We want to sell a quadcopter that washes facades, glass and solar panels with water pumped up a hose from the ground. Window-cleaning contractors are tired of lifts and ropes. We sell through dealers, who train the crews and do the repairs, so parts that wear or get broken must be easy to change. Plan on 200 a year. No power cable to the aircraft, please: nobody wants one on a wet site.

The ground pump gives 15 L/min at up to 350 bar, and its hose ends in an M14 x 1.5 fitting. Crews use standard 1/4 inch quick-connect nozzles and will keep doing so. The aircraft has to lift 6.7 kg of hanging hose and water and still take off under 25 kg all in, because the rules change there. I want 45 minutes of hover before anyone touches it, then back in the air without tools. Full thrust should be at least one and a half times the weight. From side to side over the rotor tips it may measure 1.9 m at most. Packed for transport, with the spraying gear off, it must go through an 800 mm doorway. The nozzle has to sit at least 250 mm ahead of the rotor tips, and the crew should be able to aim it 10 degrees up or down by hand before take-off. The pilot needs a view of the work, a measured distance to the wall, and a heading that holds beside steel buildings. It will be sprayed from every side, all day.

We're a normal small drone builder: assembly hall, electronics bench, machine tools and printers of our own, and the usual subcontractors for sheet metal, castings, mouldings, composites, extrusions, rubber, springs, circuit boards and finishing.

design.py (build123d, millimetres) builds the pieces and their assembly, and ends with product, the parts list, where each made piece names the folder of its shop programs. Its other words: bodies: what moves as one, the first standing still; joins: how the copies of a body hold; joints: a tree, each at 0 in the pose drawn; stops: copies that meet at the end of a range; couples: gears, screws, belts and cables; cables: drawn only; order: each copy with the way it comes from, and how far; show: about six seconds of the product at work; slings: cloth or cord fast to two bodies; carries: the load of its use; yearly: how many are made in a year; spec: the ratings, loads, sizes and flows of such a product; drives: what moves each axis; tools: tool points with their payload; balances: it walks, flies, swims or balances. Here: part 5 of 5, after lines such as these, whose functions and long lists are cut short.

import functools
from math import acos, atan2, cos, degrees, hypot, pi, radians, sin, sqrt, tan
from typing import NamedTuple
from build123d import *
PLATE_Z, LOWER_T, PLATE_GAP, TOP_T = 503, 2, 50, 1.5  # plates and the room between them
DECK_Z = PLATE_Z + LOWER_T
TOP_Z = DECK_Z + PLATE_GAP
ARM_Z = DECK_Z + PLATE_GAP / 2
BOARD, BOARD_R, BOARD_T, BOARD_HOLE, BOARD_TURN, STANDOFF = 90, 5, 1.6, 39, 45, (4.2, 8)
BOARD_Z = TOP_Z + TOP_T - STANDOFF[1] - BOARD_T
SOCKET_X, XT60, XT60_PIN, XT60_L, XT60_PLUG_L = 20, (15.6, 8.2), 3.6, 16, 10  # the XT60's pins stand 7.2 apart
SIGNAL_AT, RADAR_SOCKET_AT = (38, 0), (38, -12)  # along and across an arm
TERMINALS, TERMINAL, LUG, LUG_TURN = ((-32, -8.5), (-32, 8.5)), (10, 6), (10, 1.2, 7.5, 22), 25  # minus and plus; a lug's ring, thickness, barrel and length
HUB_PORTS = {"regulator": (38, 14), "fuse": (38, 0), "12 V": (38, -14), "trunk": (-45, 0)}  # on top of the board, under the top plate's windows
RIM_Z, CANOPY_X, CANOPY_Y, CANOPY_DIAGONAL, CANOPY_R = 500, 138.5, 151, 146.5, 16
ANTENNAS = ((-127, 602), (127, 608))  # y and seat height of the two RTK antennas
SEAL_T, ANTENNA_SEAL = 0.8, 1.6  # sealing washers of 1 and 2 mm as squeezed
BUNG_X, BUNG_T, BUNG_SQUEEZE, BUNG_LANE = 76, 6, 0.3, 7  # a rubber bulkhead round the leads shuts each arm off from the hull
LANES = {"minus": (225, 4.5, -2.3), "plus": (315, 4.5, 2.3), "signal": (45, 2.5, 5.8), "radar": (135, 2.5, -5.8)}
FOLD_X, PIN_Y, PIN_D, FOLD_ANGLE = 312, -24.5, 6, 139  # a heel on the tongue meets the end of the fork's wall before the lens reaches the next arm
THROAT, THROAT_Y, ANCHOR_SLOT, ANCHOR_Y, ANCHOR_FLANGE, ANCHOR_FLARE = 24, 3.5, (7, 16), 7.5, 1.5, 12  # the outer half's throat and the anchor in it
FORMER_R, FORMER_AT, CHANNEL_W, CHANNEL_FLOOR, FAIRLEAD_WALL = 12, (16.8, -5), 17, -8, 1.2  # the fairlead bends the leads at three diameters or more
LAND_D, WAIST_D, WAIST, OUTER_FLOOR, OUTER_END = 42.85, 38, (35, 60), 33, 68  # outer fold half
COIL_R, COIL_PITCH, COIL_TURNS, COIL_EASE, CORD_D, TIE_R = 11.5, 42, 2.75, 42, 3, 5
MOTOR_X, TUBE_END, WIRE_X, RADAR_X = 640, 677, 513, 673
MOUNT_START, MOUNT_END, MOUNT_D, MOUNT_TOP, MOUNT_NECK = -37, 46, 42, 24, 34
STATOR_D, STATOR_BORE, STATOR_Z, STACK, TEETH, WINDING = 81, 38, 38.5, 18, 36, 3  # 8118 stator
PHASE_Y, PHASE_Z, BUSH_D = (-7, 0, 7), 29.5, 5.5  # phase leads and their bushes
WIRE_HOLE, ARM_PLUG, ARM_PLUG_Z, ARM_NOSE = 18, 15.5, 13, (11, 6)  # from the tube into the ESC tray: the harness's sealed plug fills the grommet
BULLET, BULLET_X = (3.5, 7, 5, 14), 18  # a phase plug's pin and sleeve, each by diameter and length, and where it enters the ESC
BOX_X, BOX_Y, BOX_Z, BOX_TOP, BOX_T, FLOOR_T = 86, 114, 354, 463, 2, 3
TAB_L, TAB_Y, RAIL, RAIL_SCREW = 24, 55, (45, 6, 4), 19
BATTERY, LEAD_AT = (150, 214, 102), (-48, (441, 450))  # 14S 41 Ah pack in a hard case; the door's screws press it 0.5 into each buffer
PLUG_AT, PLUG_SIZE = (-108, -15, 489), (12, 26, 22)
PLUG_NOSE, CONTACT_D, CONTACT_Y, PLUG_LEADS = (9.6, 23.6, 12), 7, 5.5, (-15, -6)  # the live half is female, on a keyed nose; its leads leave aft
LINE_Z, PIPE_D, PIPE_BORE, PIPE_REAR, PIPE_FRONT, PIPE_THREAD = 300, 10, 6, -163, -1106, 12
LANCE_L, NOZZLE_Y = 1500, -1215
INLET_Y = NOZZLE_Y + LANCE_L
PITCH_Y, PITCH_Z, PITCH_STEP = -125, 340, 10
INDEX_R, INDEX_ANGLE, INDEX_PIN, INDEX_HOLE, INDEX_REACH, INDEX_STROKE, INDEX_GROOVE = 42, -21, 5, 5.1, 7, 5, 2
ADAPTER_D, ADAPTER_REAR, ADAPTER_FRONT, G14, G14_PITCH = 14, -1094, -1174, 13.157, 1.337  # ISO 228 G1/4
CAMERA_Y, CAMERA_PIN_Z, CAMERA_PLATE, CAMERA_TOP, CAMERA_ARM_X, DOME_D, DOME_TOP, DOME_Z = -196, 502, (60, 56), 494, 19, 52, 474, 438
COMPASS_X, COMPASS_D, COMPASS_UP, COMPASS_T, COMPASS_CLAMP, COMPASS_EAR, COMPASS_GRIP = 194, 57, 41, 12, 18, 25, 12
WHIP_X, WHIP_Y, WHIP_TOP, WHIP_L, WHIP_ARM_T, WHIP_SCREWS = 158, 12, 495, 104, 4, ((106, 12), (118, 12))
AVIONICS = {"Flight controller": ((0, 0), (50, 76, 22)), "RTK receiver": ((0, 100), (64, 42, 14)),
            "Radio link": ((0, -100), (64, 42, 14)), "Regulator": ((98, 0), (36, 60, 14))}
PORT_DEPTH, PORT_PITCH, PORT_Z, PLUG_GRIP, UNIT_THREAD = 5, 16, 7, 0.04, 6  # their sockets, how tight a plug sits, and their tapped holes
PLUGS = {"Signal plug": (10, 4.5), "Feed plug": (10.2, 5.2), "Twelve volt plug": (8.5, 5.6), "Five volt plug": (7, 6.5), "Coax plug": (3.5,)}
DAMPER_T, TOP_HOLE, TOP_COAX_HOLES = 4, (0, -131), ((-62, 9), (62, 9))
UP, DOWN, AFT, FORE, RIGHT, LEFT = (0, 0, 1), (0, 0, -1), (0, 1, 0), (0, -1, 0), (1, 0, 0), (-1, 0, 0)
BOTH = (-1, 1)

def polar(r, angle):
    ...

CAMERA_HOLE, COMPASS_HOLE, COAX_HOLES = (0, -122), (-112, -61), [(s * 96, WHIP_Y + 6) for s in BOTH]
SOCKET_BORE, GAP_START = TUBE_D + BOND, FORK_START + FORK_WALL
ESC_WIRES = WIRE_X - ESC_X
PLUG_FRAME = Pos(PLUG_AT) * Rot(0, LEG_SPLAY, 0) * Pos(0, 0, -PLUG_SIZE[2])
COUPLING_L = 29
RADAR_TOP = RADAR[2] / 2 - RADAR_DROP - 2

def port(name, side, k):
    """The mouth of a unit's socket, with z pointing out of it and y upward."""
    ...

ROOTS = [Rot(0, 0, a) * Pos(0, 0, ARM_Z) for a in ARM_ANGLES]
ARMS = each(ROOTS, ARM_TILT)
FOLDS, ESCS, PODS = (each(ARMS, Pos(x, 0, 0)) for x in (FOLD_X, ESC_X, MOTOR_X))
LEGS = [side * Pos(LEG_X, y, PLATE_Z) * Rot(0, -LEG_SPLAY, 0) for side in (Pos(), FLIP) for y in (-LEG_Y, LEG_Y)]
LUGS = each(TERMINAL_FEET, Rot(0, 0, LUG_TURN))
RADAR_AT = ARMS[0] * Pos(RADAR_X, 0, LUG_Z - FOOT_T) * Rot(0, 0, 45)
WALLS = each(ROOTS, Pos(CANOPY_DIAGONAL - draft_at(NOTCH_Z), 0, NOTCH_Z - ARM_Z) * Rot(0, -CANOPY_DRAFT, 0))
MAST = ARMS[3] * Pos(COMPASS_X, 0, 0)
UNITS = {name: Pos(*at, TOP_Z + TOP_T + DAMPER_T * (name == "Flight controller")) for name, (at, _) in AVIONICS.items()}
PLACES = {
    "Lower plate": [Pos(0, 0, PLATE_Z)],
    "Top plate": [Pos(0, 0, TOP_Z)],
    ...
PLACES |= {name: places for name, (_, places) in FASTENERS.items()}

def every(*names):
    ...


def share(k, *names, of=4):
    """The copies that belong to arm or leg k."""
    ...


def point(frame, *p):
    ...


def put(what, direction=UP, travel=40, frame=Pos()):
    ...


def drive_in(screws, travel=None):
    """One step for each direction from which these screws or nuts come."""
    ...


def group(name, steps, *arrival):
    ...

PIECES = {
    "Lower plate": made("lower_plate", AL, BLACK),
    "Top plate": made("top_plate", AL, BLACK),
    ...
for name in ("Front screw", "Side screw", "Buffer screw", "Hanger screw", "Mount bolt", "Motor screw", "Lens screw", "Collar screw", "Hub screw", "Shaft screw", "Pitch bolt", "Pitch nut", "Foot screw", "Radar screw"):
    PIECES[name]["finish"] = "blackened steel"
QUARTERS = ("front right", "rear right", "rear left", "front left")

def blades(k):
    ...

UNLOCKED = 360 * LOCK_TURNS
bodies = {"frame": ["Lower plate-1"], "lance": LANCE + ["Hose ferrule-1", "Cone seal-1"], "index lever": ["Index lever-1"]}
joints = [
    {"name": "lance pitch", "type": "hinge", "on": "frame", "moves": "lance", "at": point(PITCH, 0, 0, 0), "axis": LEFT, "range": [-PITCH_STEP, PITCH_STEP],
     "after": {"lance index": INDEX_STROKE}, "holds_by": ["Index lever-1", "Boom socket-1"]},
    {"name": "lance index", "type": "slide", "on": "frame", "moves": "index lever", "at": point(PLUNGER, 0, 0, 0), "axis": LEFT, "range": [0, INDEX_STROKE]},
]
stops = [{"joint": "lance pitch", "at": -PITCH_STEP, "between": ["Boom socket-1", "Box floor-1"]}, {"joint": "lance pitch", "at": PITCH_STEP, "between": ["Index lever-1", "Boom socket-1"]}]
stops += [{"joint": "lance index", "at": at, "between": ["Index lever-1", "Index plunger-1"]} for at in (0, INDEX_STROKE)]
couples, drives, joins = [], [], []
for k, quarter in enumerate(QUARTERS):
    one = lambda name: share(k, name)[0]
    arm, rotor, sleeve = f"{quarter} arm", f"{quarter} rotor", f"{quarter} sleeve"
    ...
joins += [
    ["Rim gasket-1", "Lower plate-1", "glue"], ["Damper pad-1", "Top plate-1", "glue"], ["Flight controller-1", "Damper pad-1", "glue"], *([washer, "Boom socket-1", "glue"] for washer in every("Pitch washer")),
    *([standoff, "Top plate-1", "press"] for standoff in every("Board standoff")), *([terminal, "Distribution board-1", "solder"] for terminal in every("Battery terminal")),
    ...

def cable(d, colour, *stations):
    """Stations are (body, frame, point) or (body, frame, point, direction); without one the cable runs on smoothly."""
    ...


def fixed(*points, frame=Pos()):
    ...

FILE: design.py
def coil(phase):
    """Places and directions of a helix along x, by quarter turns. It eases out of its lane in the bung, and into the tie on the shock cord."""
    start = BUNG_X + BUNG_T

    def spot(x):
        a, b = (min(t / COIL_EASE, 1) for t in (x - start, TIE_X - x))
        wound = x - start - COIL_EASE * (a - a * a / 2 + (1 - b) ** 2 / 2)
        r = COIL_R - (COIL_R - BUNG_LANE) * cos(a * pi / 2) ** 2 - (COIL_R - TIE_R) * cos(b * pi / 2) ** 2
        return Vector(x, *polar(r, phase - 360 * wound / COIL_PITCH))

    places = [start + n * COIL_PITCH / 4 for n in range(round(4 * (TIE_X - start) / COIL_PITCH) + 1)]
    return [(tuple(spot(x)), tuple((spot(x + 0.1) - spot(x - 0.1)).normalized())) for x in places]


def along_arm(k, lead):
    """Through the bung, coiled in the root tube, and from the tie side by side in one braided sleeve over the fairlead's former into the anchor."""
    phase, d, z = LANES[lead]
    return [*fixed(((BUNG_X, *polar(BUNG_LANE, phase)), RIGHT), *coil(phase), frame=ARMS[k]),
            *fixed(((GAP_START, ANCHOR_Y, z), RIGHT), ((FORMER_AT[0], FORMER_AT[1] + FORMER_R + d / 2 + 0.1, z), RIGHT), frame=FOLDS[k]),
            *((f"{QUARTERS[k]} arm", FOLDS[k], (x, ANCHOR_Y, z), RIGHT) for x in (OUTER_FLOOR, OUTER_FLOOR + 8))]


def from_board(k, at):
    """A signal lead's plug under the board, and its slack."""
    return fixed(((*at, BOARD_Z - ARM_Z - 5), DOWN), ((at[0] + 11, at[1] * 0.8, -1), RIGHT), frame=ROOTS[k])


def plugged(name, place, direction):
    """A lead's end in a unit's plug; UP leads out of it, and DOWN into it."""
    return "frame", UNITS[name] * port(name, *place).location, (0, 0, -2), direction


def board_port(name, direction, height=8):
    return "frame", Pos(), (*HUB_PORTS[name], BOARD_Z + BOARD_T + height), direction


# Supply rails
#   51.8 V (58.8 V full), 41 Ah battery with a 150 A fuse; 55 A in a hover at 24.9 kg, 150 A peak: 8 AWG leads, anti-spark plug (pulling it cuts all drives), ring lugs, distribution board
#   51.8 V, 13.5 A in that hover and 37 A at the ESC's limit, each: board, XT60, 12 AWG pair in each arm, arm plug, ESC, three bullet plugs and phase leads to the stator
#   51.8 V, 2 A through a 5 A fuse: board, XT30 at both ends, regulator. The board's suppressor clamps at 97 V, under the 100 V of regulator and ESCs
#   12 V, 4 A: regulator to the board's hub (radar) and to the radio link, which feeds the camera; each tip light is fed by its ESC through the arm plug
#   5 V, 4 A: regulator to the RTK receiver and the flight controller, which feeds the compass
# Signals: flight controller, trunk to the board's hub, one PWM and CAN lead to each ESC, which reports its current; CAN to the radar; camera and two coaxial whip
# leads to the radio link; two coaxial leads to the RTK receiver. There are no brakes or encoders; the radio link disarms the motors.
TIE_X = BUNG_X + BUNG_T + COIL_TURNS * COIL_PITCH + COIL_EASE
UNIT_Z = TOP_Z + TOP_T + PORT_Z
FC_Z = UNIT_Z + DAMPER_T
FC, RTK, RADIO, REGULATOR = AVIONICS
cables = []
for k, quarter in enumerate(QUARTERS):
    arm, pod, esc, low = f"{quarter} arm", PODS[k], ESCS[k], BOARD_Z - XT60_L - XT60_PLUG_L - ARM_Z
    # Each pair hangs in a bow over the hatch, which lets its plug be drawn from the board
    for s, lead, colour in ((1, "plus", "red"), (-1, "minus", "black")):
        bow = fixed(((SOCKET_X, s * XT60_PIN, low), DOWN), ((SOCKET_X + 13, s * 10, low - 14.5), (1, s * 0.4, 0)), ((SOCKET_X + 33, s * 10.5, low - 5.5), (1, -s * 0.25, 0.75)), frame=ROOTS[k])
        cables.append(cable(LANES[lead][1], colour, *bow, *along_arm(k, lead), (arm, esc, (ESC_WIRES - 15, s * 3, -4), RIGHT), (arm, esc, (ESC_WIRES + 2, s * 3, ARM_PLUG_Z), UP)))
    cables.append(cable(LANES["signal"][1], "grey", *from_board(k, SIGNAL_AT), *along_arm(k, "signal"), (arm, esc, (ESC_WIRES - 13.5, 0.5, 4), RIGHT), (arm, esc, (ESC_WIRES - 4.5, 0, ARM_PLUG_Z), UP)))
    cables.append(cable(CORD_D, "white", *fixed(((BUNG_X, 0, 0), RIGHT), ((TIE_X + 5, 0, 0), RIGHT), frame=ARMS[k])))  # the shock cord, knotted behind the bung and lashed to the leads
    cables.append(cable(2, "grey", (arm, esc, (ESC_WIRES + 6, 0, ARM_PLUG_Z), DOWN), (arm, esc, (ESC_WIRES + 14, 0, 5), RIGHT), (arm, PLACES["Light plug"][k], (0, 0, -2), DOWN)))
    cables += [cable(3.5, "black", (arm, esc, (BULLET_X + BULLET[3], y, PHASE_Z), RIGHT), (arm, pod, (-44, y, PHASE_Z), RIGHT), (arm, pod, (-33, y, STATOR_Z - WINDING), (1, 0, 1.6))) for y in PHASE_Y]
cables.append(cable(LANES["radar"][1], "black", *from_board(0, RADAR_SOCKET_AT), *along_arm(0, "radar"),
                    *(("front right arm", ARMS[0], p, RIGHT) for p in ((WIRE_X - 60, 0, -11), (WIRE_X - 5, -10, -2), (WIRE_X + 30, -9, -2), (RADAR_X - 40, 0, -3), (RADAR_X - 11, 0, -3))),
                    ("front right arm", ARMS[0], (RADAR_X, 0, -14), DOWN), ("front right arm", RADAR_AT, (0, 0, RADAR_TOP + 1), DOWN)))
# The pack's leads pass outside the rear left leg, so that its plug comes away with it
for s, colour, z, exit_z, lug in zip(BOTH, ("black", "red"), LEAD_AT[1], PLUG_LEADS, LUGS):
    x, _, height = point(PLUG_FRAME, 0, 0, exit_z)
    cables.append(cable(6.5, colour, *fixed(((LEAD_AT[0], BATTERY[1] / 2, z), AFT), ((LEAD_AT[0], BOX_Y + 2, z), AFT), (((LEAD_AT[0] + x) / 2, BOX_Y + 32, (z + height) / 2), LEFT), ((x, BOX_Y - 4, height), FORE)),
                        *fixed(((0, PLUG_SIZE[1] / 2, exit_z), FORE), frame=PLUG_FRAME)))
    cables.append(cable(6.5, colour, *fixed(((0, s * 4.5, PLUG_SIZE[2]), UP), ((0, s * 4.5, PLUG_SIZE[2] + 22), UP), frame=PLUG_FRAME), *fixed(((-LUG[3], 0, -LUG[2] / 2), RIGHT), frame=lug)))
front_stud, rear_stud = (fixed(((0, y, z + ANTENNA_SEAL - 8), UP))[0] for y, z in ANTENNAS)
cables += [
    cable(3.5, "red", board_port("regulator", UP, 14), *fixed(((50, 15, UNIT_Z + 11), RIGHT)), plugged(REGULATOR, (-1, 1), DOWN)),
    cable(2.5, "red", plugged(REGULATOR, (-1, 0), UP), plugged(FC, (1, 0), DOWN)),
    cable(2.5, "red", plugged(REGULATOR, (-1, -1), UP), *fixed(((48, -15, UNIT_Z + 3), LEFT)), board_port("12 V", DOWN)),
    cable(3.5, "grey", plugged(FC, (-1, 0), UP), *fixed(((-33, 0, FC_Z), LEFT)), board_port("trunk", DOWN, 6)),
    # Each RTK lead lies in a loop, 300 and 480 long, so that it is plugged in and pulled with the canopy lifted clear
    cable(2, "black", plugged(RTK, (1, 0), UP), *fixed(((0, 125, UNIT_Z), AFT), ((14, 138, 567), (1, 0, 0.2)), ((52, 102, 580), (0, -1, 0.1)), ((0, 52, 588), LEFT), ((-46, 92, 586), AFT), ((-14, 127, 587), RIGHT)), rear_stud),
    cable(2, "black", plugged(RTK, (-1, -1), UP), *fixed(((-16, 75, UNIT_Z), FORE), ((-34, 45, 575), (-0.2, -1, 0.3)), ((-36, -10, 585), (0, -1, 0.1)), ((0, -48, 589), RIGHT), ((38, -10, 591), AFT), ((0, 30, 595), LEFT),
                                                         ((-43, -15, 594), FORE), ((-38, -90, 585), (0.2, -1, -0.1)), ((-12, -127, 583), RIGHT)), front_stud),
    cable(2.5, "black", *fixed(((0, CAMERA_Y + 25, CAMERA_TOP - 12), AFT), ((0, CAMERA_HOLE[1] - 14, CAMERA_TOP - 12), AFT), ((*CAMERA_HOLE, PLATE_Z - 6), UP), ((*CAMERA_HOLE, DECK_Z + 6), UP),
                             ((*TOP_HOLE, TOP_Z - 3), UP)), plugged(RADIO, (-1, 0), DOWN)),
    cable(2.5, "black", *fixed(((COMPASS_X - 14, -16, COMPASS_UP), DOWN), ((COMPASS_X - 18, -23, 12), DOWN), ((COMPASS_X - 22, -24, -20), (-0.3, 0, -1)), ((CANOPY_DIAGONAL, -30, -44), (-1, -0.2, 0)), frame=ARMS[3]),
          *fixed(((*COMPASS_HOLE, PLATE_Z - 2), UP), ((*COMPASS_HOLE, DECK_Z + 3), UP), ((-107, -42, 535), (0.2, 0.8, 0.6)), ((-100, -24, TOP_Z), (0.4, 0.3, 1)), ((-80, -18, FC_Z), RIGHT)),
          plugged(FC, (-1, -1), DOWN)),
]
for s, upper, hole, name in zip(BOTH, TOP_COAX_HOLES, COAX_HOLES, (RADIO, RTK)):
    on = (0, s, 0)
    cables.append(cable(2.5, "red", plugged(REGULATOR, (1, s), UP), *fixed(((123, s * 26, UNIT_Z - 1), on), ((95, s * 56, UNIT_Z), (-1, s * 0.5, 0)), ((32, s * 66, UNIT_Z), (-1, s * 0.1, 0))), plugged(name, (-s, 1), DOWN)))
    cables.append(cable(2.5, "grey", plugged(FC, (1, s), UP), *fixed(((36, s * 30, FC_Z + 3), on), ((0, s * 66, UNIT_Z + 1), (-0.3, s, 0))), plugged(name, (-s, 0), DOWN)))
    cables.append(cable(1.8, "black", *fixed(((s * WHIP_X, WHIP_Y, WHIP_TOP + 8), UP), ((s * (WHIP_X - 5), WHIP_Y + 6, WHIP_TOP + 16), (-s, 1, 0)), ((s * (WHIP_X - 13), WHIP_Y + 11, WHIP_TOP + 8), (-s * 0.3, 0.1, -0.8)),
                                             ((s * (WHIP_X - 22), WHIP_Y + 9, WHIP_TOP + 1), (-s, 0, 0)), ((hole[0] + s * 7, hole[1] + 1, WHIP_TOP + 1), (-s, 0, 0)), ((*hole, PLATE_Z), UP), ((*hole, DECK_Z + 6), UP),
                                             ((*upper, TOP_Z - 3), UP), ((*upper, TOP_Z + 4), UP), ((upper[0], -10, FC_Z + 8), FORE), ((s * 44, -112, UNIT_Z + 2), FORE),
                                             ((s * 28, -133, UNIT_Z), (-s, 0, 0)), ((s * PORT_PITCH, -123, UNIT_Z), AFT)), plugged(RADIO, (-1, s), DOWN)))


def arm_steps(k):
    """An arm is built from its root outward, and its harness is threaded in with the anchor and closed in by the bung. Motor and ESC are wired together on the bench, and the finished arm is laid in its lower clamps."""
    one, own, arm, name = lambda piece: share(k, piece)[0], lambda *pieces: share(k, *pieces), ARMS[k], QUARTERS[k]
    knuckle = [{"put": [one("Fold outer")]}, *(put(disc, UP, 6, arm) for disc in own("Fold spring"))]
    sleeve = [{"put": [one("Lock sleeve")]}, put(one("Sleeve seal"), RIGHT, 5, arm)]
    bell = [{"put": [one("Bell cap")]}, put(one("Motor shaft"), DOWN, 20, arm), put(one("Rotor yoke"), DOWN, 10, arm), put(one("Magnet ring"), DOWN, 25, arm)]
    motor = [{"put": [one("Motor base")]}, put([own("Bearing outer")[1], own("Bearing inner")[1]], UP, 12, arm), put(one("Shaft spacer"), DOWN, 30, arm),
             put([own("Bearing outer")[0], own("Bearing inner")[0]], DOWN, 12, arm), put(own("Phase bush"), LEFT, 6, arm),
             put(one("Stator"), UP, 25, arm), *group(f"{name} bell", bell, UP, 40, arm),
             put(own("Shaft washer")[0], DOWN, 10, arm), *drive_in(own("Shaft screw")[:1])]
    drive = [{"put": [one("ESC tray")]}, put(one("Wire grommet"), UP, 25, arm), put(one("ESC"), UP, 15, arm), put(own("Phase plug"), RIGHT, 40, arm), put(own("Tray bush"), RIGHT, 5, arm),
             *group(f"{name} motor", motor, UP, 20, arm), put(one("Lid gasket"), UP, 10, arm), put(one("ESC lid"), UP, 15, arm), *drive_in(own("Lid screw")), put(one("Arm plug"), DOWN, 20, arm)]
    lens = [{"put": [one("Tip lens")]}, put(one("Tip light"), LEFT, 15, arm), put(one("Light plug"), LEFT, 8, arm)]
    steps = [{"put": [one("Root tube")]}, put(one("Arm collar"), LEFT, 95, arm), put(one("Sill"), DOWN, 8, WALLS[k]),
             put(one("Fold root"), RIGHT, 45, arm), *drive_in(own("Fold root screw")), put(one("Fairlead"), RIGHT, 45, arm), put(one("Fold washer"), FORE, 20, arm),
             *group(f"{name} knuckle", knuckle, FORE, 50, arm), put(one("Fold bush"), UP, 10, arm), put(one("Fold pin"), UP, 50, arm),
             put(own("Harness anchor", "Thrust ring"), RIGHT, 42, arm), put(every("Radar arm bung", "Arm bung")[k], LEFT, 26, arm),
             put(one("Arm tube"), RIGHT, 40, arm), *drive_in(own("Fold outer screw")), *group(f"{name} sleeve", sleeve, RIGHT, 360, arm),
             put(one("Motor mount"), RIGHT, 80, arm), *drive_in(own("Mount screw")), *drive_in(own("Mount bolt")), *group(f"{name} drive", drive, UP, 30, arm), *drive_in(own("Motor screw")),
             put(one("ESC strap"), DOWN, 40, arm), *drive_in(own("Strap screw")),
             *group(f"{name} lens", lens, RIGHT, 15, arm), *drive_in(own("Lens screw")), put(one("Pod foot"), DOWN, 10, arm), *drive_in(own("Foot screw"))]
    return group(f"{name} arm", steps, UP, 65)


def propeller_steps(k):
    own, arm = lambda *pieces: share(k, *pieces), ARMS[k]
    return [put(own("Blade hub"), UP, 10, arm), *drive_in(own("Hub screw")), put(own("Shaft washer")[1], UP, 20, arm), *drive_in(own("Shaft screw")[1:]),
            put(own("Pivot bush"), UP, 15, arm), put(own("Blade washer")[::2], UP, 15, arm), put(blades(k), UP, 15, arm), put(own("Blade washer")[1::2], UP, 10, arm),
            put(own("Wave spring"), UP, 10, arm), put(own("Hub cover"), UP, 10, arm), *drive_in(own("Blade bolt"))]


def gear_steps(side):
    """One skid with its two legs. The tees are bonded to the skid once both legs stand in their sockets."""
    steps = []
    for k in (2 * side, 2 * side + 1):
        steps += [put(share(k, "Leg tube"), DOWN, 35, LEGS[k]), put(share(k, "Box hanger"), DOWN, 390, LEGS[k]), put(share(k, "Skid tee"), DOWN, 30, LEGS[k])]
    foams = share(side, "Skid foam", of=2)
    return steps + [put(f"Skid tube-{side + 1}", FORE, 300), put(foams[0], FORE, 140), put(foams[1], AFT, 140)]


def end_plate_steps(name, k, *path):
    """An end plate takes its buffers first."""
    steps = [{"put": [f"{name}-1"]}, put(share(k, "Battery buffer", of=2), (AFT, FORE)[k], 10), *drive_in(share(k, "Buffer screw", of=2))]
    return [{"group": name.lower(), "steps": steps}, {"put": [f"@{name.lower()}"], "path": list(path)}]


def side_plate_steps(k, out):
    steps = [{"put": [f"Box side-{k + 1}"]}, put(f"Battery guide-{k + 1}", -Vector(out), 10), *drive_in(share(1 - k, "Guide screw", of=2))]
    return group(f"box side {k + 1}", steps, out, 35)


board = [{"put": ["Distribution board-1"]}, put(every("ESC socket", "Battery terminal"), DOWN)]
deck = [{"put": ["Top plate-1"]}, put(every("Board standoff") + every("Coax bush")[2:], UP, 10), put(every("Upper clamp", "Outer upper clamp", "Spacer"), DOWN), *drive_in(every("Clamp screw") + every("Deck screw")[8:]),
        *group("board", board, DOWN, 55), *drive_in(every("Standoff screw")),
        put("Damper pad-1"), put(every(*AVIONICS)), *drive_in(every("Unit screw")), *drive_in(every(*PLUGS), 7)]
canopy = [{"put": ["Canopy-1"]}, put(every("Antenna seal"), UP, 12), put(every("RTK antenna"), UP, 12), *drive_in(every("Antenna nut")[:2])]
hatch = [{"put": ["Hatch cover-1"]}, put("Hatch gasket-1")]
battery_box = [{"put": ["Box floor-1"]}, put(every("Lance yoke", "Inlet hanger", "Hose anchor"), DOWN), *drive_in(every("Keel screw")), put(every("Box post", "Box rail")), *drive_in(every("Floor screw", "Rail screw")),
               put("Box lid-1"), *side_plate_steps(0, RIGHT), *side_plate_steps(1, LEFT), *drive_in(every("Side screw")),
               *end_plate_steps("Box front", 0, [0, 0, RAIL[2] + 1], [0, -30, 0]), *drive_in(every("Front screw"))]
lance = [{"put": ["Boom socket-1"]}, *drive_in(every("Pitch washer"), 5), put("Rear boom-1", FORE, 45), put("Line collar-1", FORE, 245), put("Boom coupler-1", FORE, 35), put("Boom coupler-2", FORE, 15),
         *drive_in(every("Coupler screw")), put("Boom spigot-1", FORE, 480), put("Front boom-1", FORE, 65), put("Line collar-2", FORE, 380), put("Water pipe-1", FORE, 1030),
         put("Nozzle adapter-1", FORE, 20), put("Nozzle collar-1", FORE, 35), *drive_in(every("Collar screw")), put("Quick coupler-1", FORE, 15), put(["Nozzle plug-1", "Nozzle guard-1"], FORE, 20),
         put("Pipe union-1", AFT, 15), put(every("Link hose", "Hose ferrule", "Cone seal"), AFT, 15)]
camera = [{"put": ["Camera plate-1"]}, put(every("Camera body", "Camera head", "Camera dome"), DOWN, 10), *drive_in(every("Camera screw"))]
mast = [{"put": ["Compass saddle-1"]}, put("Compass mast-1", UP, 10, MAST), *drive_in(["Mast screw-1"])]
order = [
    {"put": ["Lower plate-1"]}, put(every("Leg socket", "Whip spacer", "Socket holder", "Camera bracket", "Lead grommet") + every("Coax bush")[:2], DOWN),
    put(every("Whip bracket"), DOWN), *drive_in(every("Socket screw", "Bracket screw", "Whip screw")),
    put("Battery socket-1", DOWN, 15, PLUG_FRAME), put("Rim gasket-1", UP, 10), put(every("Canopy post", "Lower clamp", "Outer lower clamp")), *drive_in(every("Post screw", "Root screw", "Inner root screw")),
    *(step for k in range(4) for step in arm_steps(k)), *group("deck", deck, UP, 60), *drive_in(every("Clamp bolt")), *drive_in(every("Deck screw")[:8]),
    {"put": every("Battery lug"), "path": [[0, 0, -22], [20, 0, 0], [0, 0, -30]]}, *drive_in(every("Terminal screw")), put(every("ESC plug"), DOWN, 10), *group("hatch", hatch, DOWN, 30), *drive_in(every("Hatch screw")),
    *gear_steps(0), *gear_steps(1), *drive_in(every("Leg bolt")), *drive_in(every("Leg nut")), *drive_in(every("Pinch screw")),
    *group("box", battery_box, DOWN, 130), *drive_in(every("Hanger screw")),
    *group("lance", lance, DOWN, 40), *drive_in(["Pitch bolt-1"]), *drive_in(["Pitch nut-1"]), put(every("Index plunger", "Index lever"), LEFT, 14),
    put("Inlet nipple-1", AFT, 35), *drive_in(["Nipple screw-1"]), put("Strainer-1", AFT, 15), put("Inlet swivel-1", AFT, 15),
    put("Camera spacer-1", UP, 15), *group("camera", camera, DOWN, 20), *drive_in(every("Camera bolt")),
    *group("mast", mast, UP, 25, MAST), put("Compass cap-1", DOWN, 25, MAST), *drive_in(every("Compass screw")), *drive_in(every("Compass nut")), put(every("Compass case", "Compass top"), UP, 10, MAST),
    put(every("Whip"), DOWN, 12), *drive_in(every("Antenna nut")[2:]),
    put("Lead bush-1", DOWN, 8, ARMS[0]), put("Radar bracket-1", DOWN, 10, RADAR_AT), *drive_in(every("Radar bracket screw")), put("Radar-1", FORE, 10, RADAR_AT), *drive_in(every("Radar screw")),
    put("Radar plug-1", UP, 10, RADAR_AT),
    *group("canopy", canopy, UP, 110), *drive_in(every("Canopy seal")), *drive_in(every("Canopy screw")),
    *(step for k in range(4) for step in propeller_steps(k)),
    put("Battery-1", AFT, 240), *end_plate_steps("Box door", 1, [0, 50, 0]), *drive_in(every("Door screw")), put("Battery plug-1", DOWN, 14, PLUG_FRAME),
]

rotors = lambda turns: {f"{quarter} rotor": 360 * turns for quarter in QUARTERS}
folded = {f"{quarter} fold": FOLD_ANGLE for quarter in QUARTERS}
blades_in = {f"{quarter} blade {j + 1}": s * 90 for quarter in QUARTERS for j, s in enumerate((1, -1))}
locks = {f"{quarter} lock.turn": UNLOCKED for quarter in QUARTERS}

product = {
    "name": "Hose-fed facade washing quadcopter",
    "yearly": 200,
    "pieces": PIECES,
    "bodies": bodies,
    "joins": joins,
    "joints": joints,
    "stops": stops,
    "couples": couples,
    "drives": drives,
    "slings": [["Link hose-1", "frame", "lance"]],  # a pressure hose that bends with the lance and never comes taut
    "balances": True,
    "tools": [{"on": "Hose anchor-1", "at": [0, 0, BOX_Z - FLOOR_T - 13], "payload_kg": 6.7}],
    "carries": [{"on": ["Hose anchor-1"], "newtons": 66}],
    "cables": cables,
    "order": order,
    "show": [
        {"move": {"lance index": INDEX_STROKE}, "seconds": 0.4},
        {"move": {"lance pitch": PITCH_STEP}, "seconds": 0.7},
        {"move": {"lance index": 0}, "seconds": 0.4},
        {"move": rotors(12), "seconds": 3, "steady": True},
        {"move": blades_in | locks, "seconds": 0.9},
        {"move": folded, "seconds": 1.4},
    ],
    "spec": {
        "grams": 18200,
        "volts": 51.8,
        "watts": 2800,
        "run_hours": 0.75,
        "mates": [["Inlet swivel-1", "M14x1.5"]],
        "flows": [{"of": "water", "bar": 350, "in": [0, INLET_Y - 2, LINE_Z], "out": [0, NOZZLE_Y + 2, LINE_Z], "bore": 1.4}],
        # The pump's 15 L/min push back with 39 N, which leans the aircraft 9 degrees; the lance is sized for the 124 N of the full 350 bar at the nozzle
        "loads": [{"on": f"Motor mount-{k + 1}", "newtons": 115, "way": UP, "at": point(pod, 0, 0, MOUNT_TOP)} for k, pod in enumerate(PODS)]
        + [{"on": "Quick coupler-1", "newtons": 124, "way": AFT, "at": [0, ADAPTER_FRONT - COUPLING_L, LINE_Z]}, {"in": "Water pipe-1", "bar": 350},
           {"on": "Inlet swivel-1", "newtons": 130, "way": DOWN, "at": [0, INLET_Y, LINE_Z]}],
    },
}
